**Who needs it**
- Small job shops and training workshops whose machining centre waits for someone to load the vice.
- They need a pneumatic two-jaw parallel gripper on a shank. The machine takes it from the magazine like a cutter and works it through the spindle.
- They order from our catalogue and set it up themselves.

**What it must do**
- Move each jaw 6 mm, both together about the spindle axis.
- Carry 1.25 kg.
- Take fingers up to 85 mm long and 0.35 kg each, and 1,100 N static on each jaw along the spindle axis.
- Keep its hold when the supply stops.
- Open or shut within 0.5 s.

**What it fits**
- Toolholder: 20 h6 shank with a DIN 1835 B flat, 18.2 mm across. The spindle only orients it, at 20 rpm at most.
- Supply: one line, with air at 4 to 8 bar or coolant at 20 to 50 bar, filtered to 30 µm. The machine's valve switches and vents it.
- Fingers: two M4 screws a jaw, 13 mm apart, with 6 mm sleeves.
- Bench rigs: the gripper also works off its shank, on M5 hoses at 6 bar. It bolts on at 42 × 27 mm with two 8 mm sleeves.
- The same shank must also serve our three-jaw gripper: three M5 screws and two 4 mm pins on a 56.4 mm circle.
- Customers' own 4 mm magnetic or 8 mm proximity switches.

**Limits**
- 135 mm from shank tip to finger faces, and a 95 mm swing circle.
- Gripper no more than 85 mm long and 42 mm wide.
- 0.7 kg without fingers.
- 5 to 90 °C, with coolant and fine chips.

**Cost and making**
- 400 a year, at a works cost under €450.
- We are a small CNC machining shop. We cannot grind inside narrow profiles, and there is no money for moulds or casting dies.

**Design reasoning**

**What the brief comes down to**

- Holding 1.25 kg by friction, at a coefficient of 0.1 and a safety factor of 2, takes 1.25 × 9.81 × 2 / 0.1 = 245 N of grip.
- The weakest supply is 4 bar of air and the strongest is 50 bar of coolant. The first must still open the jaws, and the second must not break them.
- Work and fingers weigh (1.25 + 0.7) × 9.81 = 19 N. The 1,100 N on each jaw sizes the guide.

**Decisions**

1. **A spring shuts the jaws and pressure opens them.** There is one supply line, so something else must drive the return. Pressure closing would drop the work when the supply stops.

2. **The gripper and the shank adapter are separate units.** A one-piece body would save screws, but it could not go on a bench rig or take the three-jaw gripper. Four M4 × 40 screws from the jaw side clamp housing, cover and adapter together.

3. **One piston on the spindle axis drives both jaws through a wedge.** The alternative is a cylinder along the travel for each jaw. For 76 N of grip and 20 N of seal friction each way, its spring must give 96 N and the pressure 116 N; at 3.9 bar that takes 297 mm², a 19.5 mm bore. Side by side with 3 mm walls, two take 48 mm, over the 42 mm limit. End to end they fit, but need two pistons, two springs and a pinion to centre the jaws.

4. **The wedge slopes lie 40° from the axis.** The piston then moves 6 / tan 40° = 7.15 mm. At 30° it would move 10.4 mm and leave the spring 3 mm from solid; here 6 mm remain. At 45° the grip falls by a sixth. Each slope is a T-section in an oblique slot, so it pushes the jaw out and hooks it back in.

5. **The cylinder is oval, 30 × 26 mm with 10 mm corners: 694 mm².** At 4 bar the bleed leaves about 3.9 bar, or 271 N, against 217 N of spring and about 20 N of seals. A round piston of the same 26 mm width would give 531 × 0.39 = 207 N and never open fully.

6. **The closing spring sits inside the piston.** It is 2.4 mm wire, 20.5 mm across, with 159 N shut and 217 N open. The piston is a cup 11.3 mm deep over it; a piston on top of the spring would add that height to the tool.

7. **The grip is what 4 bar allows.** With 65 percent of the ideal force left after friction (an estimate for short fingers), the shut grip is 2 × (159 − 20) × 0.596 × 0.65 = 108 N, and about 153 N near full opening. That holds 0.55 to 0.8 kg by friction. For 245 N the spring must give 336 N shut and, at the same rate, 394 N open. With the seals that takes 414 / 0.39 = 1,060 mm² of piston, half as much again, and a wider and heavier body. I keep the small body and ask for fingers that reach under heavy work.

8. **Three ribs a side guide each jaw.** They bear on about 6 × 2.65 × 29 = 460 mm², so 1,100 N gives 2.4 MPa on average and about twice that at the outer end. One rib of the same depth would have a third of the area. Ball guides would need seals against fine chips.

9. **The jaws are milled from steel sold at 450 HB.** Case-hardened jaws would need grinding between the ribs after the quench. We cannot do that, and buying it in for 800 jaws a year works against the cost aim. Both jaws are the same part, as are both cams and both sensor brackets.

10. **A restrictor and a relief valve tame the coolant.** Fifty bar on the piston would be 694 × 5 = 3,470 N. A 1.1 mm orifice limits the flow to about 3.7 l/min. A poppet on a 4 mm seat lifts at 6.8 N / 12.6 mm² = 5.4 bar and spills the rest. I expect 6.5 bar at most in the cylinder, or 450 N. A pressure regulator's fine spool clearances suit coolant filtered to 30 µm badly.

11. **A 0.6 mm bleed through the poppet empties the cylinder** if the machine traps coolant. It costs a constant small leak.

**Materials and processes at 400 a year**

- Housing, cover, piston, adapter, brackets and slot stop: 7075-T6, for mass. All are milled except the adapter, which is turned first. The housing's guide is broached. Guide and cylinder are hard anodised.
- Wedge hook: 16MnCr5, milled and turned, case-hardened, ground on its open slopes and rod, nickel-plated.
- Restrictor, valve body and adjuster: brass, turned. Poppet and centring sleeves: stainless 303, turned.
- Switch cams: free-cutting steel, milled. Centre plate: laser-cut stainless. Gasket: cut from nitrile sheet.
- Springs are coiled to order. Screws, plugs, rings, strainer, the PTFE-lined rod bush and the magnets are bought. The magnets are N35SH, good to 150 °C, because plain grades stop at 80 °C.

**Air, coolant and switch leads**

- Fluid passes a strainer with 0.2 mm gaps in the shank's tip, then the restrictor, the adapter's galleries and face port A.
- A plug below the cylinder's inlet keeps the feed out of front port A. On a bench rig, a key winds it up into the face port, and face port B and the drain at the back each take a plug. The hoses then use the two M5 ports.
- On the spindle, port B vents the spring chamber.
- Nothing on board is electric. Leads of optional switches rise through two 9.5 mm holes and two notches in the adapter's disc.

**Order of assembly**

1. Press in the rod bush and fit the rod seal. Fit each cam and its screws to a jaw.
2. Slide both jaws part-way in. Start the rod in its bush, push the jaws against the wedge and press it home, which hooks both.
3. Fit the centre plate, spring and piston, and tighten the piston screw.
4. Add gasket, sleeves and cover, then the riser plug.
5. Fit brackets, slot stop and front plugs.
6. Build the valve and adapter, bolt the adapter on, and check the valve against a gauge.

For service, the strainer is brushed clean in place. The adjuster stops on its head at the highest setting, so a customer can only lower the pressure.

**Check against the brief**

The model does not have the pair of fingers with ledges that this list calls for.

- Travel 6 mm a jaw, centred: met.
- 1.25 kg: missed on the spindle, where friction holds 0.55 to 0.8 kg. On a bench rig, 6 bar on port B adds to the spring and gives about 400 N against the 245 N needed, enough by friction on short fingers, but only while the air lasts; the grip on 85 mm fingers, which load the guide more, is still to be worked out. The catalogue allows 0.55 kg by friction, on short fingers only, and asks for fingers with ledges under all other work. A pair for it to show, within 85 mm and 0.35 kg, is still to be worked out: ledges that clear the work within the jaw's 6 mm, room for them in the vice, and a test with 1.25 kg and the supply off.
- Fingers of 85 mm and 0.35 kg: strength to be tested. Play in the guide lets the tip move about 0.12 mm either way along the grip and 0.23 mm across it.
- 1,100 N a jaw: to be tested. The ribs see about 5 MPa, and with one open jaw pulled the nearer mounting screws take 1,100 × (21 + 26.65) / 42 / 2 = 624 N each. The housing's walls of 0.8 and 0.9 mm beside the screw wells are the weak spot, and their stress under this load has to be worked out before release.
- Hold without supply: met at the spring's grip, which is 0.55 kg by friction with short fingers nearly shut, and less with long ones. Heavier work needs fingers that reach under it, on a bench rig too, so for 1.25 kg this is missed until such a pair is proven.
- 0.5 s: to be tested. I expect 0.05 s to open on air, and 0.1 s on air or 0.3 s on coolant to shut. Coolant trapped by a check valve needs about 1.2 s, a miss on such machines. The brief has the machine's valve vent the line, so they lie outside it; the catalogue says so and gives the 1.2 s.
- Toolholder: diameter and depth of the flat met, at 19.98 + 0.015 of anodising = 19.995 mm (h6 allows 19.987 to 20) and 18.2 mm across. The shank is only 44.5 mm long, so where the holder's screw meets the flat is to be tested.
- Finger, bench and three-jaw patterns: met, with M4 at 13 mm in 6 mm seats, M5 on 42 × 27 mm with two 8 mm seats, and three M5 and two 4 mm pin holes on a 56.4 mm circle.
- Switches: both types fit, in 4.1 mm slots and 8 mm clamps; the signals from the piston's magnets and the cams' 4 mm flags are to be tested.
- Supply range: to be tested. At 4 bar only about 34 N is left over at full opening, or 23 N with a spring that is 5 percent strong.
- 20 rpm: met; the valve on one side needs no balancing, as even all 0.6 kg at its 42 mm radius would pull only 0.6 × 0.042 × 2.09² = 0.11 N.
- Length 121 mm (limit 135), swing 84 mm over the valve (95), gripper 76 × 36.4 mm (85 × 42): met.
- Mass 0.6 kg (limit 0.7): met.
- 5 to 90 °C: to be tested.
- Coolant and chips: to be tested. Port B and the drain are open to splash, and the spill leaves beside the work. Port B and the drain each need a breather filter, which the model doesn't have yet.
- €450: not costed; machining times and bought parts have to be added up before release. Pre-hardened jaws, repeated parts and the absence of moulds serve it.

design.py (build123d, millimetres) builds the pieces and their assembly, and ends with product, the parts list, where each made piece names the folder of its shop programs. Part 1 of 2:

FILE: design.py
"""Pneumatic two-jaw parallel gripper, size 64, closed by spring, on a 20 mm shank adapter."""
from math import cos, radians, sin, tan
from typing import NamedTuple

from build123d import *


class Bore(NamedTuple):
    """A drilled hole: its full-diameter depth, its thread, and the diameter of the chamfer at its mouth."""
    d: float
    depth: float
    tap: float = 0
    tap_depth: float = 0
    mouth: float = 0
    flat: bool = False


def polar(r, angle):
    return r * cos(radians(angle)), r * sin(radians(angle))


def four(x, y):
    return [(x, y), (-x, y), (-x, -y), (x, -y)]


EDGE, THREAD_LEAD = 0.3, 0.7
DRILL_POINT = 118
G18, G18_PITCH = 9.728, 0.907  # ISO 228 G1/8

# Housing; heights count from the jaws' finger faces
BODY_L, BODY_W, GUIDE_L = 52, 36, 76
BOTTOM_Z, SHOULDER_Z, HOUSING_TOP = 1, 24.6, 40
BEVEL, END_BEVEL_L = 3, 6.3
STEP_L, TONGUE_H, TONGUE_PLAY = 33, 5, 0.2
GASKET_T, GASKET_GAP, GASKET_LIP = 0.5, 0.4, 0.5
STEP_Z = HOUSING_TOP - TONGUE_H - GASKET_GAP
LABEL_AT, LABEL_L, LABEL_H, LABEL_DEPTH = (-18.8, 10.1), 24.8, 9.6, 0.3

# With no form wheel to grind between the ribs, the jaw is finish-milled from steel that is already hard
JAW_W, JAW_OVER_RIBS = 12, 17.5
CHANNEL_W, CHANNEL_OVER_GROOVES, CEILING_Z = 12.2, 17.8, 16.6
RIB_PITCH, RIB_FLANK, RIB_ROOT, FLANK_PLAY = 3.3, 15, 2.3, 0.03  # the anodising takes 0.012 of the play
RIB_ZS = [11.1 + k * RIB_PITCH for k in (-1, 0, 1)]
CAM_WAY_W, CAM_WAY_Z = 6.6, 17.8
WEDGE_ROOM_L, WEDGE_ROOM_W, WEDGE_ROOM_R, WEDGE_ROOM_Z = 30, 10.5, 3.2, CAM_WAY_Z

# Cylinder: a full oval of 694 mm2 in the cover, with a round dome for the piston's crown; the housing's plain oval holds the spring
BORE_L, BORE_W, BORE_R, BORE_TOP, BORE_LEAD, BORE_LEAD_ANGLE = 30, 26, 10, 53, 0.4, 30
FLOOR_Z, DOME_D, ROOF_T = 19.3, 25, 2
ROD_D, ROD_PLAY, ROD_TOP, ROD_AF, ROD_WAY_D, BOSS_D = 8, 0.03, 50, 6.5, 8.2, 15
ROD_CORD, ROD_GROOVE_D, ROD_GROOVE_W, ROD_GROOVE_Z = 1.5, 10.6, 2, 20
BUSH_L, BUSH_SEAT = 12, Bore(10, 12.3, mouth=10.6, flat=True)  # ISO 3547 bush 8 x 10 x 12 in an H7 seat

# Wedge hook; its slopes are placed by their x at the head's underside
JAW_STROKE = 6
WEDGE_ANGLE, WEDGE_W, WEDGE_WEB, WEDGE_H, WEDGE_Z = 40, 9.5, 4.5, 7.8, 9.6
CORE_X, HOOK_X, SLOPE_X, WEDGE_PLAY, WEDGE_GAP = 0.4, 4, 7.4, 0.02, 0.15
HOOK_LEAD, HOOK_LEAD_L = 0.4, 0.7
WEDGE_RATIO = tan(radians(WEDGE_ANGLE))
PISTON_STROKE = JAW_STROKE / WEDGE_RATIO
ROD_TAP = Bore(3.3, 8.7, 4, 7.5, 4.4)
ROD_RAMP_ANGLE = 30  # the rod's flats run out in ramps, which lead it through its seal

# Spring cover; heights count from the housing's top
COVER_H = 18
COVER_TOP = HOUSING_TOP + COVER_H
COVER_SCREWS = four(10.7, 14.7)
NOTCH_W, NOTCH_DEPTH = 6.2, 4
COVER_SCREW_HOLE = Bore(3.4, COVER_H + TONGUE_H)
COVER_SCREW_TAP = Bore(2.5, 7.4, 3, 6.5, 3.3)

# Piston: a cup over the spring. The rod's two flats clock it, and the rod's bush keeps it off the cylinder's wall
PISTON_Z, PISTON_H, PISTON_PLAY, CROWN_D, CROWN_T, PAD_D, PAD_H = 43, 9.5, 0.4, 24, 1.4, 12, 0.3
PISTON_TOP = COVER_TOP - ROOF_T - PISTON_Z
SEAL_CORD, SEAL_GLAND, SEAL_GROOVE_W, SEAL_Z = 1.78, 1.57, 2.3, 7
CUP_D, CUP_DEPTH, HUB_D, HUB_H = 21.2, PISTON_TOP - PAD_H - CROWN_T, 14, 1.5
SOCKET_W, SOCKET_R, SOCKET_DEPTH = ROD_AF + 0.05, 1.6, ROD_TOP - PISTON_Z + HUB_H
MAGNET_D, MAGNET_H, MAGNET_Y, MAGNET_Z = 4, 1, (BORE_W - PISTON_PLAY) / 2, 3
MAGNET_SEAT = Bore(4.1, 1.3, flat=True)  # with room for potting
PISTON_HOLE = Bore(4.5, PISTON_Z + PISTON_TOP - ROD_TOP, mouth=9.36)
BOSS_Z = PISTON_Z - HUB_H - PISTON_STROKE

# Closing spring: 159 N shut and 217 N open, where it stands 6 mm clear of solid and bears 860 MPa
SPRING_D, SPRING_WIRE, SPRING_COILS, SPRING_FREE = 20.5, 2.4, 7, 54.5
SPRING_L = PISTON_Z + CUP_DEPTH - FLOOR_Z

# Base jaw, as it stands shut. Finger face: 2 x M4 at 13 mm, with seats for 6 mm centring sleeves
JAW_IN, JAW_STEP_X, JAW_OUT, JAW_STEP_Z, JAW_H, JAW_EDGE = 0.4, 10.1, 31.2, 2.4, 16.3, 0.4
RIB_LEAD, CORNER_TOP = 1, 6.5
FINGER_HOLES = [(14, 0), (27, 0)]
FINGER_SEAT = Bore(6, 2.5, mouth=6.7, flat=True)
FINGER_TAP = Bore(3.3, 9.6, 4, 8.5, flat=True)

# Switch cam: a spindle moves it 9 mm along the jaw, and a screw in line with the spindle locks that against the pocket's end.
# The right flag is set to lie under its switch when the jaws are open, the left one when they are shut
CAM_XS, CAM_L, CAM_W, CAM_R, CAM_PLAY = (18, 24), 4, 5.8, 1.6, 0.1
CAM_POCKET_X, CAM_POCKET_L, CAM_POCKET_DEPTH, CAM_ARM_T = 14, 13, 5, 0.9
FLAG_X, FLAG_L, FLAG_T = 5, 4, 1.3
CAM_SCREW_Z, CAM_SCREW_L, CAM_CLAMP_L = 13.1, 14, 3
CAM_CLAMP_TAP, CAM_TAP = Bore(2.05, JAW_OUT - CAM_POCKET_X - CAM_POCKET_L, 2.5, 3), Bore(1.6, CAM_L, 2, CAM_L)

# Centre plate
PLATE_L, PLATE_W, PLATE_R, PLATE_T, PLATE_Z, PLATE_GAP = 19.2, 27.5, 3, 1.5, 0.7, 0.4
PLATE_SCREWS = four(6.5, 10.2)
PLATE_HOLE = Bore(2.6, PLATE_T, mouth=4.68)
PLATE_TAP = Bore(1.6, 5.1, 2, 4.4)

# Mounting face: M5 on 42 x 27, passing M4 screws, with two 8 mm centring sleeves
MOUNT_X, MOUNT_Y, MOUNT_SEAT_Z = 21, 13.5, 27.3
MOUNTS = four(MOUNT_X, MOUNT_Y)
SLEEVES = MOUNTS[::2]
MOUNT_WELL = Bore(7.4, MOUNT_SEAT_Z - BOTTOM_Z, flat=True)
MOUNT_TAP = Bore(4.2, HOUSING_TOP - MOUNT_SEAT_Z, 5, 9)
MOUNT_HOLE = Bore(5.3, COVER_H)
SLEEVE_SEAT = Bore(8, 2.5, mouth=8.3, flat=True)
SLEEVE_D, SLEEVE_BORE, SLEEVE_L = 7.98, 5.3, 4.8
CROSS_HOLES = [(-MOUNT_X, 22), (MOUNT_X, 22)]
CROSS_WELL = Bore(7.3, 14, mouth=7.8, flat=True)
CROSS_HOLE = Bore(4.5, BODY_W - CROSS_WELL.depth)  # ISO 273 medium clearance for M4
DUST_COVER_HOLES = [(-11, 16.6), (11, 16.6)]
DUST_COVER_TAP = Bore(2.05, 6, 2.5, 5, 3)

# Air: A opens and B closes. A changeover plug in riser A lies below the cylinder's inlet when the adapter feeds it; B is then a vent.
# For hoses on the front ports, a key winds the plug up into the face port, and the spring chamber's drain takes an M3 plug
PORTS = [(-15.5, 29.8), (15.5, 29.8)]
PORT = Bore(4.2, 8.3, 5, 6, 5.7)  # M5 air port
PURGE_AT = (0, 7.9)
PURGE_PORT, PURGE_WAY = Bore(4.2, 7.8, 5, 6.5, 5.7), Bore(2, 12.5)
CROSS_WAY_AT = (13.6, 21.6)
CROSS_WAY = Bore(2.5, 14, 3, 4.5, 3.7)
DRAIN_AT, DRAIN = (11.5, 20.4), Bore(2.5, 11, 3, 4.5, 3.7)
PLUG_SINK = 0.3
RISERS = [(-14.7, -10.7), (14.7, -10.7)]
HOUSING_RISERS = [Bore(1.6, STEP_Z - PORTS[0][1], flat=True), Bore(2.5, STEP_Z - CROSS_WAY_AT[1] + 1, flat=True)]
FACE_PORTS = [Bore(2.5, 14.5, 3, 11), Bore(2.5, 14.5, 3, 4.5)]  # M3 direct ports
FACE_PORT_SPOTS = [(-14.9, -10.3), (14.9, -10.3)]  # off the risers' axes, so that their rings lie clear of the screw notches
RISER_FOOT = Bore(1.6, 9.5)
INLET_AT, INLET_D, INLET_H = (-11.6, -7.5), 8, 1.5

# Sensor slots for 4 mm magnetic switches, and the stop in one of them
SLOT_X, SLOT_D, SLOT_SINK, SLOT_MOUTH, SLOT_END_Z = 2.5, 4.1, 1.9, 3.2, 12.3
SLOTS = four(SLOT_X, BODY_W / 2 - SLOT_SINK)  # rear pair
STOP_D, STOP_W, STOP_H, STOP_REACH, STOP_Z = 3.95, 3, 5.3, 2.3, 33.2
STOP_TAP = Bore(1.6, STOP_REACH + STOP_D / 2, 2, STOP_REACH + STOP_D / 2)

# Brackets for M8 proximity switches
SENSOR_X, SENSOR_D, FLUTE_D = 29, 8, 11.6
SENSOR_GAP = 0.8  # a ledge stops the switch this far above the flag
SENSOR_HOLE = Bore(8.2, SHOULDER_Z - JAW_H - FLAG_T - SENSOR_GAP, flat=True)
SENSOR_WINDOW = Bore(7, SHOULDER_Z - CEILING_Z, flat=True)
RECESS_X, RECESS_W, RECESS_TOP, RECESS_R = 25.2, 25.8, 36.6, 2.6
BRACKET_OUT, BRACKET_W, BRACKET_H, BRACKET_BACK_D, SLIT_W = 34.3, 20.6, 11.5, 10, 1
BRACKET_SCREW_Y, BRACKET_SCREW_H, BRACKET_BLEND = 7, 6.2, 2.5
BRACKET_HOLE = Bore(3.2, BRACKET_OUT - RECESS_X, mouth=6.6)
BRACKET_TAP = Bore(2.5, 8.9, 3, 8.1, 3.3)

# Adapter; heights count from its underside
DISC_D, DISC_H, ADAPTER_H, DISC_EDGE, RIM_BLEND = 64, 15, 63, 0.7, 0.5
COLLAR_D, COLLAR_Z = 48, 18.5
SHANK_D, SHANK_ROOT_R, TIP_L, TIP_D, TIP_R = 20, 0.8, 4, 19.3, 1.2  # 20 h6, and 18.2 across the flat as in DIN 1835 B
SHANK_UNDER = 0.02  # the anodising adds 0.015, which brings the shank to the middle of h6
FLAT_Y, FLAT_Z, FLAT_L = 8.2, 46.1, 11.5
RING_ZS, RING_BORE, RING_CORD, RING_GROOVE_D, RING_GROOVE_W = [27.3, 56.5], 17, 1.5, 17.5, 2.2
CABLE_NOTCH_W, CUSP_X = 9, -27
SCALLOP_D, SCALLOP_R, SCALLOP_ANGLES = 8.6, 31.6, (195, 315)
PANEL_ANGLE, PANEL_R, PANEL_L, PANEL_H, PANEL_Z, PANEL_CORNER = 275, 30, 21, 10.6, 8.6, 2.6
LEAD_WAYS, LEAD_WAY = [(0, -17), (0, 17)], Bore(9.5, COLLAR_Z, mouth=9.9, flat=True)  # for the magnetic switches and their leads
CENTRIC_R = 28.2  # pattern for a three-jaw gripper
CENTRIC_SCREWS, CENTRIC_TAP = [polar(CENTRIC_R, a) for a in (15, 135, 255)], Bore(4.2, 9.5, 5, 8, 5.1)
CENTRIC_PINS, CENTRIC_PIN = [polar(CENTRIC_R, a) for a in (165, 345)], Bore(4, 6, mouth=4.7)
ADAPTER_TAP = Bore(3.3, 11.7, 4, 10.5, 4.4)

# Pressure distributor
GALLERY_Z, VALVE_ANGLE = 8.2, 57  # the galleries
SPARE_OUTLETS = [polar(27.3, VALVE_ANGLE + 180), polar(26.6, 273)]  # A and B of a three-jaw gripper; as on this one, only A is fed
SPARE_SEAT, SPARE_TAP = Bore(6.4, 0.8, flat=True), Bore(3.3, GALLERY_Z, 4, 6.2)
FEED_BORE = Bore(6.8, 53, 8, 12)
VALVE_FACE_R, VALVE_FACE_W = 30.8, 18
VALVE_PORT, MAIN_GALLERY = Bore(8.8, 8.5, G18, 7), Bore(6.8, 57.5)
GAUGE_AT, GAUGE_WAY = (-25, -17.7), Bore(2.5, 13, 3, 4)
CROSS_GALLERY_AT, CROSS_GALLERY = (-25.5, -9.4), Bore(2.5, 17.2, 3, 4)
PLUG_SEAT_D = 3.2
OUTLET, PORT_RING_SEAT = Bore(2.5, GALLERY_Z + 1), Bore(5, 0.75, flat=True)  # for a 3 x 1 O-ring
RESTRICTOR_L, RESTRICTOR_SINK, ORIFICE_D, RESTRICTOR_BORE = 8, 2.5, 1.1, Bore(3, 5.5)
DRIVER_SLOT_W, DRIVER_SLOT_DEPTH = 1.5, 1.5
STRAINER_SEAT = Bore(12.1, 1.8, mouth=12.7, flat=True)  # in the shank's tip, where it can be brushed clean
STRAINER_D, STRAINER_T, STRAINER_FIELD_D, STRAINER_GAP, STRAINER_PITCH, STRAINER_SLOTS = 12, 1.5, 9, 0.2, 0.7, 11

# Relief valve; lengths count outward from its shoulder. With the adjuster's head tight on the body it lifts at 5.4 bar
# and keeps its whole lift; backing the adjuster out only lowers the pressure
WASHER_T = 1
VALVE_AF, VALVE_HEX_L, VALVE_L, VALVE_CLOCK = 13, 6, 9, 20
VALVE_NECK_D, VALVE_NECK_L, VALVE_COLLAR_D = 11.4, 0.9, 12.4
VALVE_THREAD_L, VALVE_RELIEF_D, VALVE_RELIEF_L = 6.5, 8.4, 1.6
SEAT_D, SEAT_Z, VALVE_BORE = 4, -4.5, 6
SPILL, SPILL_Z, SPILL_ANGLE = Bore(3.5, 4.5), 2.5, -30
ADJUSTER_TAP, ADJUSTER_PITCH = Bore(7, 7.6, 8, 6, 8.4, flat=True), 1
POPPET_NOSE_D, POPPET_PLAY, POPPET_HEAD_L, POPPET_AF = 1.6, 0.06, 5, 4.2
POPPET_STEM_D, POPPET_LIFT, BLEED_D, POPPET_BORE = 3.3, 1, 0.6, Bore(1.5, 8)
ADJUSTER_L, ADJUSTER_KEY, ADJUSTER_CUP = 5, 2.5, Bore(4.8, 2, flat=True)
ADJUSTER_HEAD_D, ADJUSTER_HEAD_H, ADJUSTER_RELIEF_D, ADJUSTER_RELIEF_L = 10, 1, 6.7, 1.6
ADJUSTER_Z = VALVE_L - ADJUSTER_L
VALVE_SPRING_D, VALVE_SPRING_WIRE, VALVE_SPRING_COILS, VALVE_SPRING_FREE = 4.5, 0.5, 7, 12.3
POPPET_Z = SEAT_Z - (SEAT_D - POPPET_NOSE_D) / 2
POPPET_L = ADJUSTER_Z + ADJUSTER_CUP.depth - POPPET_LIFT - POPPET_Z
VALVE_SPRING_Z = POPPET_Z + POPPET_HEAD_L
VALVE_SPRING_L = ADJUSTER_Z + ADJUSTER_CUP.depth - VALVE_SPRING_Z

# Bought screws
M2_SUNK_HEAD, M4_SUNK_HEAD = 4.48, 8.96  # ISO 10642
M3_SUNK_HEAD = 6  # DIN 7991
STOP_SCREW_L, STOP_SCREW_TIP = 4, 1.9

UP, DOWN, LEFT, RIGHT, REARWARD, FORWARD = (0, 0, 1), (0, 0, -1), (-1, 0, 0), (1, 0, 0), (0, 1, 0), (0, -1, 0)


def at_z(z, spots):
    return [(x, y, z) for x, y in spots]


def at_y(y, spots):
    return [(x, y, z) for x, z in spots]


def at_x(x, spots):
    return [(x, y, z) for y, z in spots]


def radial(r, angle, z):
    """The plane that looks outward from the shank's axis."""
    return Plane((*polar(r, angle), z), x_dir=(*polar(1, angle + 90), 0), z_dir=(*polar(1, angle), 0))


def turned(profile, plane=Plane.XY, mode=Mode.ADD):
    """Revolves (radius, height) points about the plane's normal."""
    with BuildSketch(Plane(plane.origin, x_dir=plane.x_dir, z_dir=-plane.y_dir)) as half:
        Polygon(*profile, align=None)
    revolve(half.sketch, Axis(plane.origin, plane.z_dir), mode=mode)


def drill(hole, mouths, along):
    """Cuts the hole at each mouth; a thread is plain, at its major diameter."""
    r, top = hole.d / 2, (hole.tap or hole.d) / 2
    profile = [(0, 0), (hole.mouth / 2, 0), (top, hole.mouth / 2 - top)] if hole.mouth else [(0, 0), (top, 0)]
    if 0 < hole.tap_depth < hole.depth:
        profile += [(top, hole.tap_depth), (r, hole.tap_depth), (r, hole.depth)]
    else:
        profile += [(top, hole.depth)]
    profile += [(0, hole.depth + (0 if hole.flat else r / tan(radians(DRILL_POINT / 2))))]
    for mouth in mouths:
        turned(profile, Plane(mouth, z_dir=along), Mode.SUBTRACT)


def mirrored(half):
    """Closes an outline that is symmetric about its second axis."""
    return half + [(-u, v) for u, v in reversed(half)]


def guide_outline():
    x, y = GUIDE_L / 2, BODY_W / 2
    return mirrored([(x - END_BEVEL_L, -y), (x, BEVEL - y), (x, y - BEVEL), (x - END_BEVEL_L, y)])


def body_outline():
    x, y = BODY_L / 2, BODY_W / 2
    return mirrored([(x - EDGE, -y), (x, EDGE - y), (x, y - EDGE), (x - EDGE, y)])


def rib_half(y):
    """Half a jaw rib's thickness at y."""
    return RIB_ROOT / 2 - (y - JAW_W / 2) * tan(radians(RIB_FLANK))


def teeth(root, tip, play=0):
    """One side of the guide as (y, z) points, from below."""
    return [(y, z + side * (rib_half(y) + play))
            for z in RIB_ZS for y, side in ((root, -1), (tip, -1), (tip, 1), (root, 1))]


def channel_section():
    wall = CHANNEL_W / 2
    return mirrored([(wall, BOTTOM_Z), *teeth(wall, CHANNEL_OVER_GROOVES / 2, FLANK_PLAY), (wall, CEILING_Z)])


def guide_mouth():
    """The guide's opening in the housing's end face, with the cam way."""
    half = channel_section()[:len(channel_section()) // 2]
    return mirrored([*half, (CAM_WAY_W / 2, CEILING_Z), (CAM_WAY_W / 2, CAM_WAY_Z)])


def bore_outline(inset=0):
    """Length, width and corner radius of the cylinder, or of what lies that far inside it."""
    return BORE_L - 2 * inset, BORE_W - 2 * inset, BORE_R - inset


def on_slope(x, z, out=0):
    """The point at height z of the wedge slope that starts at x, moved out square to itself."""
    return x + z * WEDGE_RATIO + out / cos(radians(WEDGE_ANGLE)), z


def lead_in(x, z, out):
    """The chamfer that ends the slope from x at height z: its point on the slope, then its point at the end."""
    corner, across = on_slope(x, z), polar(out * HOOK_LEAD, -WEDGE_ANGLE)
    return [on_slope(x, z - HOOK_LEAD_L * cos(radians(WEDGE_ANGLE))), (corner[0] + across[0], z + across[1])]


def wedge_half():
    """The V-shaped head, whose slide section ends square to its slope."""
    thick = (SLOPE_X - HOOK_X) * cos(radians(WEDGE_ANGLE))
    return [on_slope(SLOPE_X, 0), *lead_in(SLOPE_X, WEDGE_H - thick * sin(radians(WEDGE_ANGLE)), -1), on_slope(HOOK_X, WEDGE_H)]


def hook_groove():
    """The groove beside the web, flared where the jaw's lip enters."""
    start, end = lead_in(HOOK_X, WEDGE_H, 1)
    return [on_slope(CORE_X, 0), on_slope(HOOK_X, 0), start, end, (end[0], WEDGE_H), on_slope(CORE_X, WEDGE_H)]


def sensor_slots(low, high):
    """Four C-slots from the top down to low, with chamfered mouths."""
    drill(Bore(SLOT_D, high - low), at_z(high, SLOTS), DOWN)
    for angle in (90, 270):
        face = radial(BODY_W / 2, angle, 0)
        for width, depth, taper in ((SLOT_MOUTH, SLOT_SINK, 0), (SLOT_MOUTH + 2 * EDGE, EDGE, 45)):
            with BuildSketch(face) as mouths:
                with Locations(*[(x, (low + high) / 2) for x in (-SLOT_X, SLOT_X)]):
                    SlotCenterToCenter(high - low, width, rotation=90)
            extrude(mouths.sketch, -depth, taper=taper, mode=Mode.SUBTRACT)


def make_housing():
    front = -BODY_W / 2
    with BuildPart() as housing:
        with BuildSketch(Plane.XY.offset(BOTTOM_Z)):
            Polygon(*guide_outline(), align=None)
        extrude(amount=SHOULDER_Z - BOTTOM_Z)
        with BuildSketch(Plane.XY.offset(SHOULDER_Z)):
            Polygon(*body_outline(), align=None)
        extrude(amount=HOUSING_TOP - SHOULDER_Z)
        chamfer(housing.edges().group_by(Axis.Z)[-1], EDGE)
        with BuildSketch(Plane.YZ):
            Polygon((front, BOTTOM_Z), (front + BEVEL, BOTTOM_Z), (front, BOTTOM_Z + BEVEL), align=None)
            mirror(about=Plane.YZ)
            Polygon(*channel_section(), align=None)
            with Locations((0, CEILING_Z)):
                Rectangle(CAM_WAY_W, 2 * (CAM_WAY_Z - CEILING_Z))
        extrude(amount=GUIDE_L / 2, both=True, mode=Mode.SUBTRACT)
        ends = housing.edges().group_by(Axis.X)
        chamfer(ends[0] + ends[-1], EDGE)
        with BuildSketch():
            RectangleRounded(WEDGE_ROOM_L, WEDGE_ROOM_W, WEDGE_ROOM_R)
        extrude(amount=WEDGE_ROOM_Z, mode=Mode.SUBTRACT)
        with BuildSketch():
            RectangleRounded(PLATE_L + 2 * PLATE_GAP, PLATE_W + 2 * PLATE_GAP, PLATE_R + PLATE_GAP)
        extrude(amount=PLATE_Z + PLATE_T, mode=Mode.SUBTRACT)
        drill(PLATE_TAP, at_z(PLATE_Z + PLATE_T, PLATE_SCREWS), UP)

        # Step for the cover, spring chamber, and the boss with the rod's bush and seal
        with BuildSketch(Plane.XY.offset(STEP_Z)):
            Rectangle(STEP_L, BODY_W)
        extrude(amount=HOUSING_TOP - STEP_Z, mode=Mode.SUBTRACT)
        with BuildSketch(Plane.XY.offset(FLOOR_Z)):
            SlotOverall(BORE_L, BORE_W)
        extrude(amount=STEP_Z - FLOOR_Z, mode=Mode.SUBTRACT)
        with BuildSketch(Plane.XY.offset(FLOOR_Z)):
            Circle(BOSS_D / 2)
        extrude(amount=BOSS_Z - FLOOR_Z)
        drill(Bore(ROD_WAY_D, BOSS_Z - WEDGE_ROOM_Z, mouth=ROD_WAY_D + 2 * EDGE), [(0, 0, WEDGE_ROOM_Z)], UP)
        drill(BUSH_SEAT, [(0, 0, BOSS_Z)], DOWN)
        with Locations((0, 0, ROD_GROOVE_Z)):
            Cylinder(ROD_GROOVE_D / 2, ROD_GROOVE_W, mode=Mode.SUBTRACT)
        drill(COVER_SCREW_TAP, at_z(STEP_Z, COVER_SCREWS), DOWN)

        # Mounting from the base and from the side
        drill(MOUNT_WELL, at_z(BOTTOM_Z, MOUNTS), UP)
        drill(MOUNT_TAP, at_z(HOUSING_TOP, MOUNTS), DOWN)
        drill(SLEEVE_SEAT, at_z(HOUSING_TOP, SLEEVES), DOWN)
        drill(CROSS_WELL, at_y(front, CROSS_HOLES), REARWARD)
        drill(CROSS_HOLE, at_y(-front, CROSS_HOLES), FORWARD)

        # Air ways
        drill(PORT, at_y(front, PORTS), REARWARD)
        drill(CROSS_WAY, at_y(front, [CROSS_WAY_AT]), REARWARD)
        drill(PURGE_PORT, at_y(front, [PURGE_AT]), REARWARD)
        drill(PURGE_WAY, at_y(front, [PURGE_AT]), REARWARD)
        drill(DRAIN, at_y(-front, [DRAIN_AT]), FORWARD)
        for riser, spot in zip(HOUSING_RISERS, RISERS):
            drill(riser, at_z(STEP_Z, [spot]), DOWN)

        # Places for sensors, dust covers and the label
        sensor_slots(SLOT_END_Z, STEP_Z)
        for side, inward in ((1, LEFT), (-1, RIGHT)):
            with BuildSketch(Plane.YZ.offset(side * RECESS_X)) as recess:
                with Locations((0, SHOULDER_Z)):
                    Rectangle(RECESS_W, RECESS_TOP - SHOULDER_Z, align=(Align.CENTER, Align.MIN))
                fillet(recess.vertices(), RECESS_R)
            extrude(amount=side * (BODY_L / 2 - RECESS_X), mode=Mode.SUBTRACT)
            drill(Bore(FLUTE_D, HOUSING_TOP - SHOULDER_Z, flat=True), [(side * SENSOR_X, 0, HOUSING_TOP)], DOWN)
            for hole in (SENSOR_HOLE, SENSOR_WINDOW):
                drill(hole, [(side * SENSOR_X, 0, SHOULDER_Z)], DOWN)
            drill(BRACKET_TAP, [(side * RECESS_X, y, SHOULDER_Z + BRACKET_SCREW_H) for y in (-BRACKET_SCREW_Y, BRACKET_SCREW_Y)], inward)
            drill(DUST_COVER_TAP, at_x(side * GUIDE_L / 2, DUST_COVER_HOLES), inward)
        with BuildSketch(Plane.XZ.offset(BODY_W / 2)):
            with Locations(LABEL_AT):
                SlotOverall(LABEL_L, LABEL_H)
        extrude(amount=-LABEL_DEPTH, mode=Mode.SUBTRACT)
    return housing.part


def make_spring_cover():
    roof = BORE_TOP - HOUSING_TOP
    with BuildPart() as cover:
        with BuildSketch():
            Polygon(*body_outline(), align=None)
        extrude(amount=COVER_H)
        with BuildSketch():
            Rectangle(STEP_L - TONGUE_PLAY, BODY_W)
        extrude(amount=-TONGUE_H)
        with BuildSketch(Plane.XY.offset(roof)):
            RectangleRounded(*bore_outline())
        extrude(amount=-roof - TONGUE_H, mode=Mode.SUBTRACT)
        drill(Bore(DOME_D, COVER_H - ROOF_T, flat=True), [(0, 0, 0)], UP)
        with BuildSketch(Plane.XY.offset(-TONGUE_H)):
            RectangleRounded(*bore_outline(-BORE_LEAD))
        extrude(amount=BORE_LEAD / tan(radians(BORE_LEAD_ANGLE)), taper=BORE_LEAD_ANGLE, mode=Mode.SUBTRACT)
        # An undercut at the roof lets riser A into the cylinder
        with BuildSketch(Plane.XY.offset(roof)):
            with Locations(INLET_AT):
                Circle(INLET_D / 2)
        extrude(amount=-INLET_H, mode=Mode.SUBTRACT)
        with BuildSketch(Plane.XY.offset(COVER_H)):
            for x, y in COVER_SCREWS:
                SlotCenterPoint((x, 2 * y), (x, y), NOTCH_W)
        extrude(amount=-NOTCH_DEPTH, mode=Mode.SUBTRACT)
        drill(Bore(FLUTE_D, COVER_H, flat=True), [(x, 0, 0) for x in (-SENSOR_X, SENSOR_X)], UP)
        sensor_slots(-TONGUE_H, COVER_H)
        drill(COVER_SCREW_HOLE, at_z(-TONGUE_H, COVER_SCREWS), UP)
        drill(MOUNT_HOLE, at_z(0, MOUNTS), UP)
        drill(SLEEVE_SEAT, at_z(0, SLEEVES), UP)
        drill(SLEEVE_SEAT, at_z(COVER_H, SLEEVES), DOWN)
        for port, spot in zip(FACE_PORTS, FACE_PORT_SPOTS):
            drill(port, at_z(COVER_H, [spot]), DOWN)
        drill(RISER_FOOT, at_z(-TONGUE_H, RISERS), UP)
    return cover.part


def gasket_outline():
    """The tongue's outline, notched for the sensor slots."""
    x, y = (STEP_L - TONGUE_PLAY) / 2, BODY_W / 2
    u, v = SLOT_X + SLOT_D / 2, y - SLOT_SINK - SLOT_D / 2
    return mirrored([(u, -v), (u, -y), (x, -y), (x, y), (u, y), (u, v)])


def make_gasket():
    with BuildPart() as gasket:
        with BuildSketch():
            Polygon(*gasket_outline(), align=None)
            RectangleRounded(*bore_outline(GASKET_LIP), mode=Mode.SUBTRACT)
            with Locations(*COVER_SCREWS):
                Circle(COVER_SCREW_HOLE.d / 2, mode=Mode.SUBTRACT)
            with Locations(*RISERS):
                Circle(RISER_FOOT.d / 2, mode=Mode.SUBTRACT)
        extrude(amount=GASKET_T)
    return gasket.part


def jaw_plan(start, width, inner, outer):
    """The jaw's outline seen from below, with chamfers at its inner and outer end."""
    half = [(start, width / 2 - inner)] * bool(inner) + [(start + inner, width / 2), (JAW_OUT - outer, width / 2), (JAW_OUT, width / 2 - outer)]
    return half + [(x, -y) for x, y in reversed(half)]


def make_base_jaw():
    low, high = -WEDGE_Z, JAW_H - WEDGE_Z
    slopes = Plane.XZ.shift_origin((0, 0, WEDGE_Z))
    with BuildPart() as jaw:
        with BuildSketch(Plane.YZ.offset(JAW_IN)):
            Polygon(*mirrored([(JAW_W / 2, 0), *teeth(JAW_W / 2, JAW_OVER_RIBS / 2), (JAW_W / 2, JAW_H)]), align=None)
        extrude(amount=JAW_OUT - JAW_IN)
        with BuildSketch():
            Polygon(*jaw_plan(JAW_IN, JAW_OVER_RIBS, RIB_LEAD, RIB_LEAD), align=None)
        extrude(amount=JAW_H, mode=Mode.INTERSECT)
        with BuildSketch():
            Rectangle(2 * JAW_OUT, JAW_OVER_RIBS)
            Polygon(*jaw_plan(JAW_IN, JAW_W, 0, JAW_EDGE), align=None, mode=Mode.SUBTRACT)
        extrude(amount=CORNER_TOP, mode=Mode.SUBTRACT)
        Box(2 * JAW_STEP_X, JAW_W, 2 * JAW_STEP_Z, mode=Mode.SUBTRACT)
        chamfer(jaw.edges().group_by(Axis.Z)[0], JAW_EDGE)
        # Oblique T-slot: room for the wedge's core, its web and its slide section
        with BuildSketch(slopes):
            Polygon(on_slope(CORE_X, low, WEDGE_GAP), on_slope(CORE_X, high, WEDGE_GAP), (-JAW_OUT, high), align=None)
            Polygon(on_slope(HOOK_X, low, -WEDGE_PLAY), on_slope(SLOPE_X, low, WEDGE_PLAY),
                    on_slope(SLOPE_X, high, WEDGE_PLAY), on_slope(HOOK_X, high, -WEDGE_PLAY), align=None)
        extrude(amount=WEDGE_W / 2 + WEDGE_GAP, both=True, mode=Mode.SUBTRACT)
        with BuildSketch(slopes):
            Polygon(on_slope(HOOK_X, low), on_slope(HOOK_X, high), (-JAW_OUT, high), align=None)
        extrude(amount=WEDGE_WEB / 2 + WEDGE_GAP, both=True, mode=Mode.SUBTRACT)
        drill(FINGER_SEAT, at_z(0, FINGER_HOLES), UP)
        drill(FINGER_TAP, at_z(0, FINGER_HOLES), UP)
        # Pocket for the cam's nut, and a shallow way out to the end for its arm
        for length, depth in ((CAM_POCKET_L, CAM_POCKET_DEPTH), (JAW_OUT, CAM_ARM_T)):
            with BuildSketch(Plane.XY.offset(JAW_H)):
                with Locations((CAM_POCKET_X + length / 2, 0)):
                    RectangleRounded(length, CAM_W + CAM_PLAY, CAM_R)
            extrude(amount=-depth, mode=Mode.SUBTRACT)
        drill(CAM_CLAMP_TAP, [(JAW_OUT, 0, CAM_SCREW_Z)], LEFT)
    return jaw.part


def make_switch_cam():
    """A nut in the jaw's pocket and an arm flush with the jaw's top; only the flag at its end rises to the switch."""
    length = CAM_L / 2 + FLAG_X + FLAG_L / 2
    with BuildPart() as cam:
        with BuildSketch(Plane.XY.offset(-CAM_ARM_T)):
            with Locations(((length - CAM_L) / 2, 0)):
                RectangleRounded(length, CAM_W, CAM_R)
        extrude(amount=CAM_ARM_T + FLAG_T)
        with Locations((FLAG_X - FLAG_L / 2, 0, 0)):
            Box(length, CAM_W, FLAG_T, align=(Align.MAX, Align.CENTER, Align.MIN), mode=Mode.SUBTRACT)
        with BuildSketch():
            RectangleRounded(CAM_L, CAM_W, CAM_R)
        extrude(amount=CAM_PLAY - CAM_POCKET_DEPTH)
        drill(CAM_TAP, [(CAM_L / 2, 0, CAM_SCREW_Z - JAW_H)], LEFT)
    return cam.part


def rod_profile():
    r, top = (ROD_D - ROD_PLAY) / 2, ROD_TOP - WEDGE_Z
    return [(r - 0.5, top), (r, top - 1), (r, WEDGE_H)]


def make_wedge_hook():
    top = ROD_TOP - WEDGE_Z
    flats, ramp = top - SOCKET_DEPTH, (ROD_D - ROD_AF) / 2 / tan(radians(ROD_RAMP_ANGLE))
    with BuildPart() as wedge:
        with BuildSketch(Plane.XZ):
            Polygon(*mirrored(wedge_half()), align=None)
        extrude(amount=WEDGE_W / 2, both=True)
        for side in (1, -1):
            with BuildSketch(Plane.XZ.offset(side * WEDGE_WEB / 2)):
                Polygon(*hook_groove(), align=None)
                mirror(about=Plane.YZ)
            extrude(amount=side * WEDGE_W, mode=Mode.SUBTRACT)
        turned([(0, top), *rod_profile(), (0, WEDGE_H)])
        with BuildSketch(Plane.XZ):
            Polygon((ROD_AF / 2, top), (ROD_AF / 2, flats), (ROD_D / 2, flats - ramp), (ROD_D / 2, top), align=None)
            mirror(about=Plane.YZ)
        extrude(amount=ROD_D / 2, both=True, mode=Mode.SUBTRACT)
        drill(ROD_TAP, [(0, 0, top)], DOWN)
    return wedge.part


def make_piston():
    with BuildPart() as piston:
        with BuildSketch():
            RectangleRounded(*bore_outline(PISTON_PLAY / 2))
        extrude(amount=PISTON_H)
        chamfer(piston.edges().filter_by(Plane.XY), EDGE)
        for size, height in ((CROWN_D, PISTON_TOP - PAD_H), (PAD_D, PISTON_TOP)):
            with BuildSketch():
                Circle(size / 2)
            extrude(amount=height)
        with BuildSketch(Plane.XY.offset(SEAL_Z)):
            RectangleRounded(*bore_outline())
            RectangleRounded(*bore_outline(SEAL_GLAND), mode=Mode.SUBTRACT)
        extrude(amount=SEAL_GROOVE_W / 2, both=True, mode=Mode.SUBTRACT)
        drill(Bore(CUP_D, CUP_DEPTH, mouth=CUP_D + 2 * EDGE, flat=True), [(0, 0, 0)], UP)
        with BuildSketch(Plane.XY.offset(-HUB_H)):
            Circle(HUB_D / 2)
        extrude(amount=HUB_H + CUP_DEPTH)
        with BuildSketch(Plane.XY.offset(-HUB_H)):
            RectangleRounded(SOCKET_W, ROD_D, SOCKET_R)
        extrude(amount=SOCKET_DEPTH, mode=Mode.SUBTRACT)
        chamfer(piston.edges().group_by(Axis.Z)[0], EDGE)
        drill(PISTON_HOLE, [(0, 0, PISTON_TOP)], DOWN)
        for y, inward in ((-MAGNET_Y, REARWARD), (MAGNET_Y, FORWARD)):
            drill(MAGNET_SEAT, [(0, y, MAGNET_Z)], inward)
    return piston.part


def make_centre_plate():
    with BuildPart() as plate:
        with BuildSketch():
            RectangleRounded(PLATE_L, PLATE_W, PLATE_R)
        extrude(amount=PLATE_T)
        drill(PLATE_HOLE, at_z(0, PLATE_SCREWS), UP)
    return plate.part


def make_sensor_bracket():
    """A slit clamp about the switch's axis: one screw holds it, the other is drawn tight only on a switch."""
    back, face = RECESS_X - SENSOR_X, BRACKET_OUT - SENSOR_X
    with BuildPart() as bracket:
        with BuildSketch() as plan:
            with Locations((back, 0)):
                Rectangle(face - back, BRACKET_W, align=(Align.MIN, Align.CENTER))
            fillet(plan.vertices(), EDGE)
            Circle(BRACKET_BACK_D / 2)
            fillet(plan.vertices().sort_by_distance((back, 0))[:2], BRACKET_BLEND)
            Circle(SENSOR_D / 2, mode=Mode.SUBTRACT)
            Rectangle(SLIT_W, BRACKET_W, align=(Align.CENTER, Align.MAX), mode=Mode.SUBTRACT)
        extrude(amount=BRACKET_H)
        drill(BRACKET_HOLE, [(face, y, BRACKET_SCREW_H) for y in (-BRACKET_SCREW_Y, BRACKET_SCREW_Y)], LEFT)
    return bracket.part


def make_slot_stop():
    with BuildPart() as stop:
        with BuildSketch():
            Circle(STOP_D / 2)
            Rectangle(STOP_W, STOP_REACH, align=(Align.CENTER, Align.MAX))
        extrude(amount=STOP_H)
        drill(STOP_TAP, [(0, -STOP_REACH, STOP_H / 2)], REARWARD)
    return stop.part


def make_centring_sleeve():
    with BuildPart() as sleeve:
        with BuildSketch():
            Circle(SLEEVE_D / 2)
        extrude(amount=SLEEVE_L)
        chamfer(sleeve.edges().filter_by(GeomType.CIRCLE), EDGE)
        drill(Bore(SLEEVE_BORE, SLEEVE_L), [(0, 0, 0)], UP)
    return sleeve.part


def rim_outline():
    """The disc with the ways for the two sensor leads of either gripper."""
    rim = DISC_D / 2
    with BuildSketch(mode=Mode.PRIVATE) as outline:
        Circle(rim)
        for side in (1, -1):
            SlotCenterPoint((side * DISC_D, 0), (side * SENSOR_X, 0), CABLE_NOTCH_W, mode=Mode.SUBTRACT)
        with Locations(*[polar(SCALLOP_R, a) for a in SCALLOP_ANGLES]):
            Circle(SCALLOP_D / 2, mode=Mode.SUBTRACT)
        with Locations((CUSP_X, 0)):
            Rectangle(rim, CABLE_NOTCH_W, align=Align.MAX, mode=Mode.SUBTRACT)
        fillet([v for v in outline.vertices() if Vector(v).length > rim - EDGE], RIM_BLEND)
    return outline.sketch


def make_adapter():
    rim, shank = DISC_D / 2, (SHANK_D - SHANK_UNDER) / 2
    outline = rim_outline()
    with BuildPart() as adapter:
        with BuildSketch(Plane.XZ) as half:
            Polygon((0, 0), (rim, 0), (rim, DISC_H), (COLLAR_D / 2, DISC_H), (COLLAR_D / 2, COLLAR_Z), (shank, COLLAR_Z),
                    (shank, ADAPTER_H - TIP_L), (TIP_D / 2, ADAPTER_H), (0, ADAPTER_H), align=None)
            chamfer(half.vertices().group_by(Axis.X)[-1], DISC_EDGE)
            chamfer(half.vertices().sort_by_distance((COLLAR_D / 2, COLLAR_Z))[0], DISC_EDGE)
            fillet(half.vertices().sort_by_distance((shank, COLLAR_Z))[0], SHANK_ROOT_R)
            fillet(half.vertices().sort_by_distance((TIP_D / 2, ADAPTER_H))[0], TIP_R)
            with Locations(*[(RING_GROOVE_D / 2, z) for z in RING_ZS]):
                Rectangle(shank, RING_GROOVE_W, align=(Align.MIN, Align.CENTER), mode=Mode.SUBTRACT)
            for z in RING_ZS:
                chamfer(half.vertices().sort_by_distance((shank, z))[:2], EDGE)
        revolve(axis=Axis.Z)
        extrude(outline, ADAPTER_H, mode=Mode.INTERSECT)
        ramp = shank - FLAT_Y
        with BuildSketch(Plane.YZ.shift_origin((0, -FLAT_Y, FLAT_Z))):
            Polygon((0, -FLAT_L / 2), (0, FLAT_L / 2), (-2 * ramp, FLAT_L / 2 + 2 * ramp), (-2 * ramp, -FLAT_L / 2 - 2 * ramp), align=None)
        extrude(amount=shank, both=True, mode=Mode.SUBTRACT)
        drill(LEAD_WAY, at_z(0, LEAD_WAYS), UP)
        with BuildSketch(radial(PANEL_R, PANEL_ANGLE, PANEL_Z)):
            RectangleRounded(PANEL_L, PANEL_H, PANEL_CORNER)
        extrude(amount=rim, mode=Mode.SUBTRACT)

        # Mounting face
        drill(ADAPTER_TAP, at_z(0, MOUNTS), UP)
        drill(SLEEVE_SEAT, at_z(0, SLEEVES), UP)
        drill(CENTRIC_TAP, at_z(0, CENTRIC_SCREWS), UP)
        drill(CENTRIC_PIN, at_z(0, CENTRIC_PINS), UP)

        # Distributor
        for hole in (FEED_BORE, STRAINER_SEAT):
            drill(hole, [(0, 0, ADAPTER_H)], DOWN)
        valve_face = radial(VALVE_FACE_R, VALVE_ANGLE, GALLERY_Z)
        with BuildSketch(valve_face):
            Rectangle(VALVE_FACE_W, 2 * DISC_H)
        extrude(amount=rim, mode=Mode.SUBTRACT)
        for hole in (VALVE_PORT, MAIN_GALLERY):
            drill(hole, [valve_face.origin], -valve_face.z_dir)
        for hole, spot in ((GAUGE_WAY, GAUGE_AT), (CROSS_GALLERY, CROSS_GALLERY_AT)):
            drill(hole, [(*spot, GALLERY_Z)], RIGHT)
            drill(Bore(PLUG_SEAT_D, rim, flat=True), [(*spot, GALLERY_Z)], LEFT)
        drill(PORT_RING_SEAT, at_z(0, FACE_PORT_SPOTS), UP)
        drill(OUTLET, at_z(0, FACE_PORT_SPOTS[:1]), UP)
        drill(SPARE_SEAT, at_z(0, SPARE_OUTLETS), UP)
        drill(SPARE_TAP, at_z(0, SPARE_OUTLETS), UP)
    return adapter.part


def make_restrictor():
    with BuildPart() as restrictor:
        with BuildSketch():
            Circle(FEED_BORE.tap / 2)
        extrude(amount=-RESTRICTOR_L)
        chamfer(restrictor.edges().filter_by(GeomType.CIRCLE), THREAD_LEAD)
        drill(RESTRICTOR_BORE, [(0, 0, 0)], DOWN)
        drill(Bore(ORIFICE_D, RESTRICTOR_L), [(0, 0, 0)], DOWN)
        Box(FEED_BORE.tap, DRIVER_SLOT_W, 2 * DRIVER_SLOT_DEPTH, mode=Mode.SUBTRACT)
    return restrictor.part


def valve_profiles():
    """The outer end and the threaded end, each from its face to the hexagon's corners."""
    flat, corner, collar = VALVE_AF / 2 - 0.1, VALVE_AF / 2 + 1.2, VALVE_COLLAR_D / 2
    bevel = (corner - flat) * tan(radians(30))
    outer = [(collar - EDGE, VALVE_L), (collar, VALVE_L - EDGE), (collar, VALVE_HEX_L), (flat, VALVE_HEX_L), (corner, VALVE_HEX_L - bevel)]
    threaded = [(G18 / 2 - THREAD_LEAD, -VALVE_THREAD_L), (G18 / 2, THREAD_LEAD - VALVE_THREAD_L), (G18 / 2, 0), (flat, 0), (corner, bevel)]
    return outer, threaded


def make_valve_body():
    outer, threaded = valve_profiles()
    with BuildPart() as valve:
        with BuildSketch(Plane.XZ):
            Polygon((0, -VALVE_THREAD_L), *threaded, *outer[::-1], (0, VALVE_L), align=None)
            for d, z, width in ((VALVE_RELIEF_D, -VALVE_RELIEF_L, VALVE_RELIEF_L), (VALVE_NECK_D, VALVE_HEX_L, VALVE_NECK_L)):
                with Locations((d / 2, z)):
                    Rectangle(VALVE_AF, width, align=Align.MIN, mode=Mode.SUBTRACT)
        revolve(axis=Axis.Z)
        with BuildSketch():
            RegularPolygon(VALVE_AF / 2, 6, major_radius=False)
        extrude(amount=VALVE_L, both=True, mode=Mode.INTERSECT)
        for hole in (ADJUSTER_TAP, Bore(VALVE_BORE, VALVE_L - SEAT_Z, flat=True), Bore(SEAT_D, VALVE_L + VALVE_THREAD_L)):
            drill(hole, [(0, 0, VALVE_L)], DOWN)
        # The spill leaves through one flat, without crossing the spring's coils
        flat = radial(VALVE_AF / 2, SPILL_ANGLE, SPILL_Z)
        drill(SPILL, [flat.origin], -flat.z_dir)
    return valve.part


def make_poppet():
    """A 90 degree cone with two flats for the flow, and a bleed that empties the cylinder."""
    nose, r, stem = POPPET_NOSE_D / 2, (VALVE_BORE - POPPET_PLAY) / 2, POPPET_STEM_D / 2
    with BuildPart() as poppet:
        turned([(0, 0), (nose, 0), (r, r - nose), (r, POPPET_HEAD_L), (stem, POPPET_HEAD_L), (stem, POPPET_L), (0, POPPET_L)])
        Box(VALVE_BORE, POPPET_AF, 2 * POPPET_L, mode=Mode.INTERSECT)
        drill(POPPET_BORE, [(0, 0, POPPET_L)], DOWN)
        drill(Bore(BLEED_D, POPPET_L), [(0, 0, 0)], UP)
    return poppet.part


def adjuster_profile():
    """From the spring's end over the thread to the head's rim."""
    r = ADJUSTER_TAP.tap / 2
    return [(r - THREAD_LEAD, 0), (r, THREAD_LEAD), (r, ADJUSTER_L), (ADJUSTER_HEAD_D / 2, ADJUSTER_L)]


def make_adjuster():
    top = ADJUSTER_L + ADJUSTER_HEAD_H
    with BuildPart() as adjuster:
        with BuildSketch(Plane.XZ):
            Polygon((0, 0), *adjuster_profile(), (ADJUSTER_HEAD_D / 2, top), (0, top), align=None)
            with Locations((ADJUSTER_RELIEF_D / 2, ADJUSTER_L)):
                Rectangle(ADJUSTER_HEAD_D, ADJUSTER_RELIEF_L, align=(Align.MIN, Align.MAX), mode=Mode.SUBTRACT)
        revolve(axis=Axis.Z)
        chamfer(adjuster.edges().group_by(Axis.Z)[-1], EDGE)
        with BuildSketch():
            RegularPolygon(ADJUSTER_KEY / 2, 6, major_radius=False)
        extrude(amount=top, mode=Mode.SUBTRACT)
        drill(ADJUSTER_CUP, [(0, 0, 0)], UP)
    return adjuster.part


def make_tube(outer, inner, length):
    with BuildPart() as tube:
        with BuildSketch():
            Circle(outer / 2)
            Circle(inner / 2, mode=Mode.SUBTRACT)
        extrude(amount=length)
    return tube.part


def make_closing_spring():
    return make_tube(SPRING_D, SPRING_D - 2 * SPRING_WIRE, SPRING_L)


def make_valve_spring():
    return make_tube(VALVE_SPRING_D, VALVE_SPRING_D - 2 * VALVE_SPRING_WIRE, VALVE_SPRING_L)


# Bought parts

def key_socket(top, key, depth, lobed=False):
    with BuildSketch(Plane.XY.offset(top)) as socket:
        if lobed:
            Circle(key / 2)
            with PolarLocations(0.54 * key, 6):
                Circle(0.18 * key, mode=Mode.SUBTRACT)
        else:
            RegularPolygon(key / 2, 6, major_radius=False)
    extrude(socket.sketch, -depth, mode=Mode.SUBTRACT)


def screw_tip(d, length):
    return [(0, -length), (0.4 * d, -length), (d / 2, 0.1 * d - length)]


def make_cap_screw(d, length, head_d, head_h, key):
    with BuildPart() as screw:
        turned([*screw_tip(d, length), (d / 2, 0), (head_d / 2, 0), (head_d / 2, 0.9 * head_h), (head_d / 2 - 0.1 * head_h, head_h), (0, head_h)])
        key_socket(head_h, key, 0.55 * d)
    return screw.part

def make_countersunk_screw(d, length, head_d, key):
    with BuildPart() as screw:
        turned([*screw_tip(d, length), (d / 2, (d - head_d) / 2), (head_d / 2, 0), (0, 0)])
        key_socket(0, key, 0.44 * d)
    return screw.part


def dog_point(d, length):
    return [(0, -length), (0.3 * d, -length), (0.3 * d, 0.3 * d - length), (d / 2, 0.4 * d - length)]


def make_set_screw(d, length, key, lobed=False, tip=screw_tip):
    with BuildPart() as screw:
        turned([*tip(d, length), (d / 2, -0.05 * d), (0.45 * d, 0), (0, 0)])
        key_socket(0, key, min(0.4 * length, 0.6 * d), lobed)
    return screw.part


def make_o_ring(bore, cord):
    with BuildPart() as ring:
        Torus((bore + cord) / 2, cord / 2)
    return ring.part


def make_piston_seal():
    """A four-lobed ring, squeezed evenly between the oval groove and the bore."""
    with BuildPart() as seal:
        with BuildSketch(mode=Mode.PRIVATE) as oval:
            RectangleRounded(*bore_outline(SEAL_GLAND / 2))
        with BuildSketch(Plane.YZ.shift_origin((0, (BORE_W - SEAL_GLAND) / 2, 0))):
            Rectangle(0.8 * SEAL_CORD, 0.8 * SEAL_CORD)
            with GridLocations(0.56 * SEAL_CORD, 0.56 * SEAL_CORD, 2, 2):
                Circle(0.22 * SEAL_CORD)
        sweep(path=oval.wire())
    return seal.part


def make_magnet():
    with BuildPart() as magnet:
        Cylinder(MAGNET_D / 2, MAGNET_H, align=(Align.CENTER, Align.CENTER, Align.MIN))
    return magnet.part


def make_strainer():
    """A rimmed disc of wedge wire, whose gaps are a third of the bleed's bore."""
    with BuildPart() as strainer:
        with BuildSketch():
            Circle(STRAINER_D / 2)
        extrude(amount=STRAINER_T)
        with BuildSketch():
            with GridLocations(STRAINER_PITCH, 0, STRAINER_SLOTS, 1):
                Rectangle(STRAINER_GAP, STRAINER_D)
            Circle(STRAINER_FIELD_D / 2, mode=Mode.INTERSECT)
        extrude(amount=STRAINER_T, mode=Mode.SUBTRACT)
    return strainer.part


def facing(point, way):
    return Plane(point, z_dir=way).location


if __name__ == "__main__":
    sides = [Rot(0, 0, 0), Rot(0, 0, 180)]
    gallery_z = COVER_TOP + GALLERY_Z
    valve_plane = radial(VALVE_FACE_R + WASHER_T, VALVE_ANGLE, gallery_z)
    valve = valve_plane.location * Rot(0, 0, VALVE_CLOCK)
    valve_way = tuple(valve_plane.z_dir)
    stop_x, stop_y = SLOTS[2]

    jaw, cam, bracket, sleeve = make_base_jaw(), make_switch_cam(), make_sensor_bracket(), make_centring_sleeve()
    magnet, port_ring, shank_ring = make_magnet(), make_o_ring(3, 1), make_o_ring(RING_BORE, RING_CORD)
    cover_screw, mount_screw = make_cap_screw(3, 25, 5.5, 3, 2.5), make_cap_screw(4, 40, 7, 2.8, 2.5)
    cam_screw, cam_clamp = make_set_screw(2, CAM_SCREW_L, 0.9), make_set_screw(2.5, CAM_CLAMP_L, 1.3, tip=dog_point)
    plate_screw, bracket_screw = make_countersunk_screw(2, 5, M2_SUNK_HEAD, 1.3), make_countersunk_screw(3, 16, M3_SUNK_HEAD, 2)
    small_plug, outlet_plug = make_set_screw(3, 3, 1.5), make_set_screw(4, 4, 2)

    assembly = Compound(children=[
        Pos(0, 0, 0) * make_housing(),  # Housing-1
        Pos(0, 0, HOUSING_TOP) * make_spring_cover(),  # Spring cover-1
        Pos(0, 0, STEP_Z - (GASKET_T - GASKET_GAP) / 2) * make_gasket(),  # Gasket-1
        *[Pos(x, y, COVER_TOP - NOTCH_DEPTH) * cover_screw for x, y in COVER_SCREWS],  # Cover screw
        Pos(*FACE_PORT_SPOTS[0], BORE_TOP - INLET_H - PLUG_SINK) * small_plug,  # Riser plug-1
        *[side * jaw for side in sides],  # Base jaw
        *[side * Pos(x, 0, JAW_H) * cam for side, x in zip(sides, CAM_XS)],  # Switch cam
        *[side * facing((CAM_POCKET_X + CAM_SCREW_L, 0, CAM_SCREW_Z), RIGHT) * cam_screw for side in sides],  # Cam adjusting screw
        *[side * facing((CAM_POCKET_X + CAM_SCREW_L + CAM_CLAMP_L, 0, CAM_SCREW_Z), RIGHT) * cam_clamp for side in sides],  # Cam clamping screw
        Pos(0, 0, WEDGE_Z) * make_wedge_hook(),  # Wedge hook-1
        Pos(0, 0, ROD_GROOVE_Z) * make_o_ring(ROD_D, ROD_CORD),  # Rod seal-1
        Pos(0, 0, BOSS_Z - BUSH_SEAT.depth) * make_tube(BUSH_SEAT.d, ROD_D, BUSH_L),  # Rod bush-1
        Pos(0, 0, FLOOR_Z) * make_closing_spring(),  # Closing spring-1
        Pos(0, 0, PISTON_Z) * make_piston(),  # Piston-1
        Pos(0, 0, PISTON_Z + SEAL_Z) * make_piston_seal(),  # Piston seal-1
        *[side * facing((0, MAGNET_SEAT.depth - MAGNET_Y, PISTON_Z + MAGNET_Z), FORWARD) * magnet for side in sides],  # Magnet
        Pos(0, 0, COVER_TOP - ROOF_T - (PISTON_HOLE.mouth - M4_SUNK_HEAD) / 2) * make_countersunk_screw(4, 12, M4_SUNK_HEAD, 2.5),  # Piston screw-1
        Pos(0, 0, PLATE_Z) * make_centre_plate(),  # Centre plate-1
        *[facing((x, y, PLATE_Z + (PLATE_HOLE.mouth - M2_SUNK_HEAD) / 2), DOWN) * plate_screw for x, y in PLATE_SCREWS],  # Plate screw
        *[side * Pos(SENSOR_X, 0, SHOULDER_Z) * bracket for side in sides],  # Sensor bracket
        *[side * facing((BRACKET_OUT - (BRACKET_HOLE.mouth - M3_SUNK_HEAD) / 2, y, SHOULDER_Z + BRACKET_SCREW_H), RIGHT) * bracket_screw
          for side in sides for y in (-BRACKET_SCREW_Y, BRACKET_SCREW_Y)],  # Bracket screw
        Pos(stop_x, stop_y, STOP_Z) * make_slot_stop(),  # Slot stop-1
        facing((stop_x, stop_y + STOP_SCREW_TIP - STOP_SCREW_L, STOP_Z + STOP_H / 2), FORWARD) * make_set_screw(2, STOP_SCREW_L, 1.4, True),  # Stop screw-1
        facing(*at_y(PLUG_SINK - BODY_W / 2, [PURGE_AT]), FORWARD) * make_set_screw(5, 5, 3.3, True),  # Purge plug-1
        facing(*at_y(PLUG_SINK - BODY_W / 2, [CROSS_WAY_AT]), FORWARD) * make_set_screw(3, 3, 1.75, True),  # Front plug-1
        *[Pos(x, y, z - SLEEVE_SEAT.depth) * sleeve for z in (HOUSING_TOP, COVER_TOP) for x, y in SLEEVES],  # Centring sleeve
        *[Pos(x, y, COVER_TOP + PORT_RING_SEAT.depth / 2) * port_ring for x, y in FACE_PORT_SPOTS],  # Port ring
        *[facing((x, y, MOUNT_SEAT_Z), DOWN) * mount_screw for x, y in MOUNTS],  # Mounting screw
        Pos(0, 0, COVER_TOP) * make_adapter(),  # Adapter-1
        *[Pos(0, 0, COVER_TOP + z) * shank_ring for z in RING_ZS],  # Shank ring
        Pos(0, 0, COVER_TOP + ADAPTER_H - RESTRICTOR_SINK) * make_restrictor(),  # Restrictor-1
        Pos(0, 0, COVER_TOP + ADAPTER_H - STRAINER_SEAT.depth) * make_strainer(),  # Strainer-1
        *[facing((x, y, gallery_z), LEFT) * small_plug for x, y in (GAUGE_AT, CROSS_GALLERY_AT)],  # Cross plug
        *[facing((x, y, COVER_TOP + SPARE_SEAT.depth), DOWN) * outlet_plug for x, y in SPARE_OUTLETS],  # Outlet plug
        valve * Pos(0, 0, -WASHER_T) * make_tube(13, 10, WASHER_T),  # Sealing washer-1
        valve * make_valve_body(),  # Valve body-1
        valve * Pos(0, 0, POPPET_Z) * make_poppet(),  # Poppet-1
        valve * Pos(0, 0, VALVE_SPRING_Z) * make_valve_spring(),  # Valve spring-1
        valve * Pos(0, 0, ADJUSTER_Z) * make_adjuster(),  # Adjuster-1
    ])

    def made(folder, material, finish, **more):
        return {"folder": folder, "material": material, "finish": finish, **more}

    def thread(d, pitch, start, end, male=True):
        return {"male": male, "d": d, "pitch": pitch, "from": start, "to": end}

    def screw(name, finish, d, pitch, length, start=0):
        material = STAINLESS if finish == "stainless steel" else "steel"
        return {"bought": name, "finish": finish, "material": material, "threads": [thread(d, pitch, [0, 0, -start], [0, 0, -length])]}

    def copies(name, count):
        return [f"{name}-{k + 1}" for k in range(count)]

    def put(names, way, travel):
        return {"put": names, "from": way, "travel": travel}

    def in_valve(z):
        return tuple(valve_plane.from_local_coords((0, 0, z)))

    def jaw_set(k):
        return [f"{name}-{k}" for name in ("Base jaw", "Switch cam", "Cam adjusting screw", "Cam clamping screw")]

    def jaw_steps(k, outward):
        base, flag, adjusting, clamping = jaw_set(k)
        return [{"put": [base]}, put([flag], UP, 10), put([adjusting], outward, 20), put([clamping], outward, 10)]

    ALLOY, CASE_STEEL, BRASS, STAINLESS = "aluminium 7075-T6", "case-hardening steel 16MnCr5", "brass C360", "stainless steel 304"
    CHAMPAGNE, BLACK = "#bfb094 anodised aluminium", "#3a3a3e anodised aluminium"
    PISTON_FORCE, WORKING_LIFT = 380, 0.25
    valve_port = radial(VALVE_FACE_R, VALVE_ANGLE, GALLERY_Z)
    inlet = [0, 0, COVER_TOP + ADAPTER_H - RESTRICTOR_SINK - RESTRICTOR_BORE.depth]
    spill = tuple((valve * radial(ADJUSTER_TAP.tap / 2, SPILL_ANGLE, SPILL_Z).location).position)
    hook_x, hook_z = on_slope((HOOK_X + SLOPE_X) / 2, WEDGE_H / 2)

    product = {
        "name": "Pneumatic parallel gripper with shank interface, size 64",
        "yearly": 400,
        "pieces": {
            "Housing": made("housing", ALLOY, CHAMPAGNE),
            "Spring cover": made("spring_cover", ALLOY, CHAMPAGNE),
            "Gasket": made("gasket", "rubber NBR", "black rubber"),
            "Base jaw": made("base_jaw", "wear steel 450 HB", "#83868e steel"),
            "Switch cam": made("switch_cam", "free-cutting steel 11SMnPb30", "blackened steel"),
            "Wedge hook": made("wedge_hook", CASE_STEEL, "nickel"),
            "Closing spring": made("closing_spring", "spring steel", "zinc steel"),
            "Piston": made("piston", ALLOY, "aluminium"),
            "Centre plate": made("centre_plate", STAINLESS, "stainless steel"),
            "Sensor bracket": made("sensor_bracket", ALLOY, BLACK),
            "Slot stop": made("slot_stop", ALLOY, BLACK),
            "Centring sleeve": made("centring_sleeve", "stainless steel 303", "stainless steel"),
            "Adapter": made("adapter", ALLOY, BLACK, threads=[
                thread(8, 1.25, [0, 0, ADAPTER_H], [0, 0, ADAPTER_H - FEED_BORE.tap_depth], False),
                thread(G18, G18_PITCH, valve_port.origin, valve_port.offset(-VALVE_PORT.tap_depth).origin, False)]),
            "Restrictor": made("restrictor", BRASS, "brass", threads=[thread(8, 1.25, [0, 0, 0], [0, 0, -RESTRICTOR_L])]),
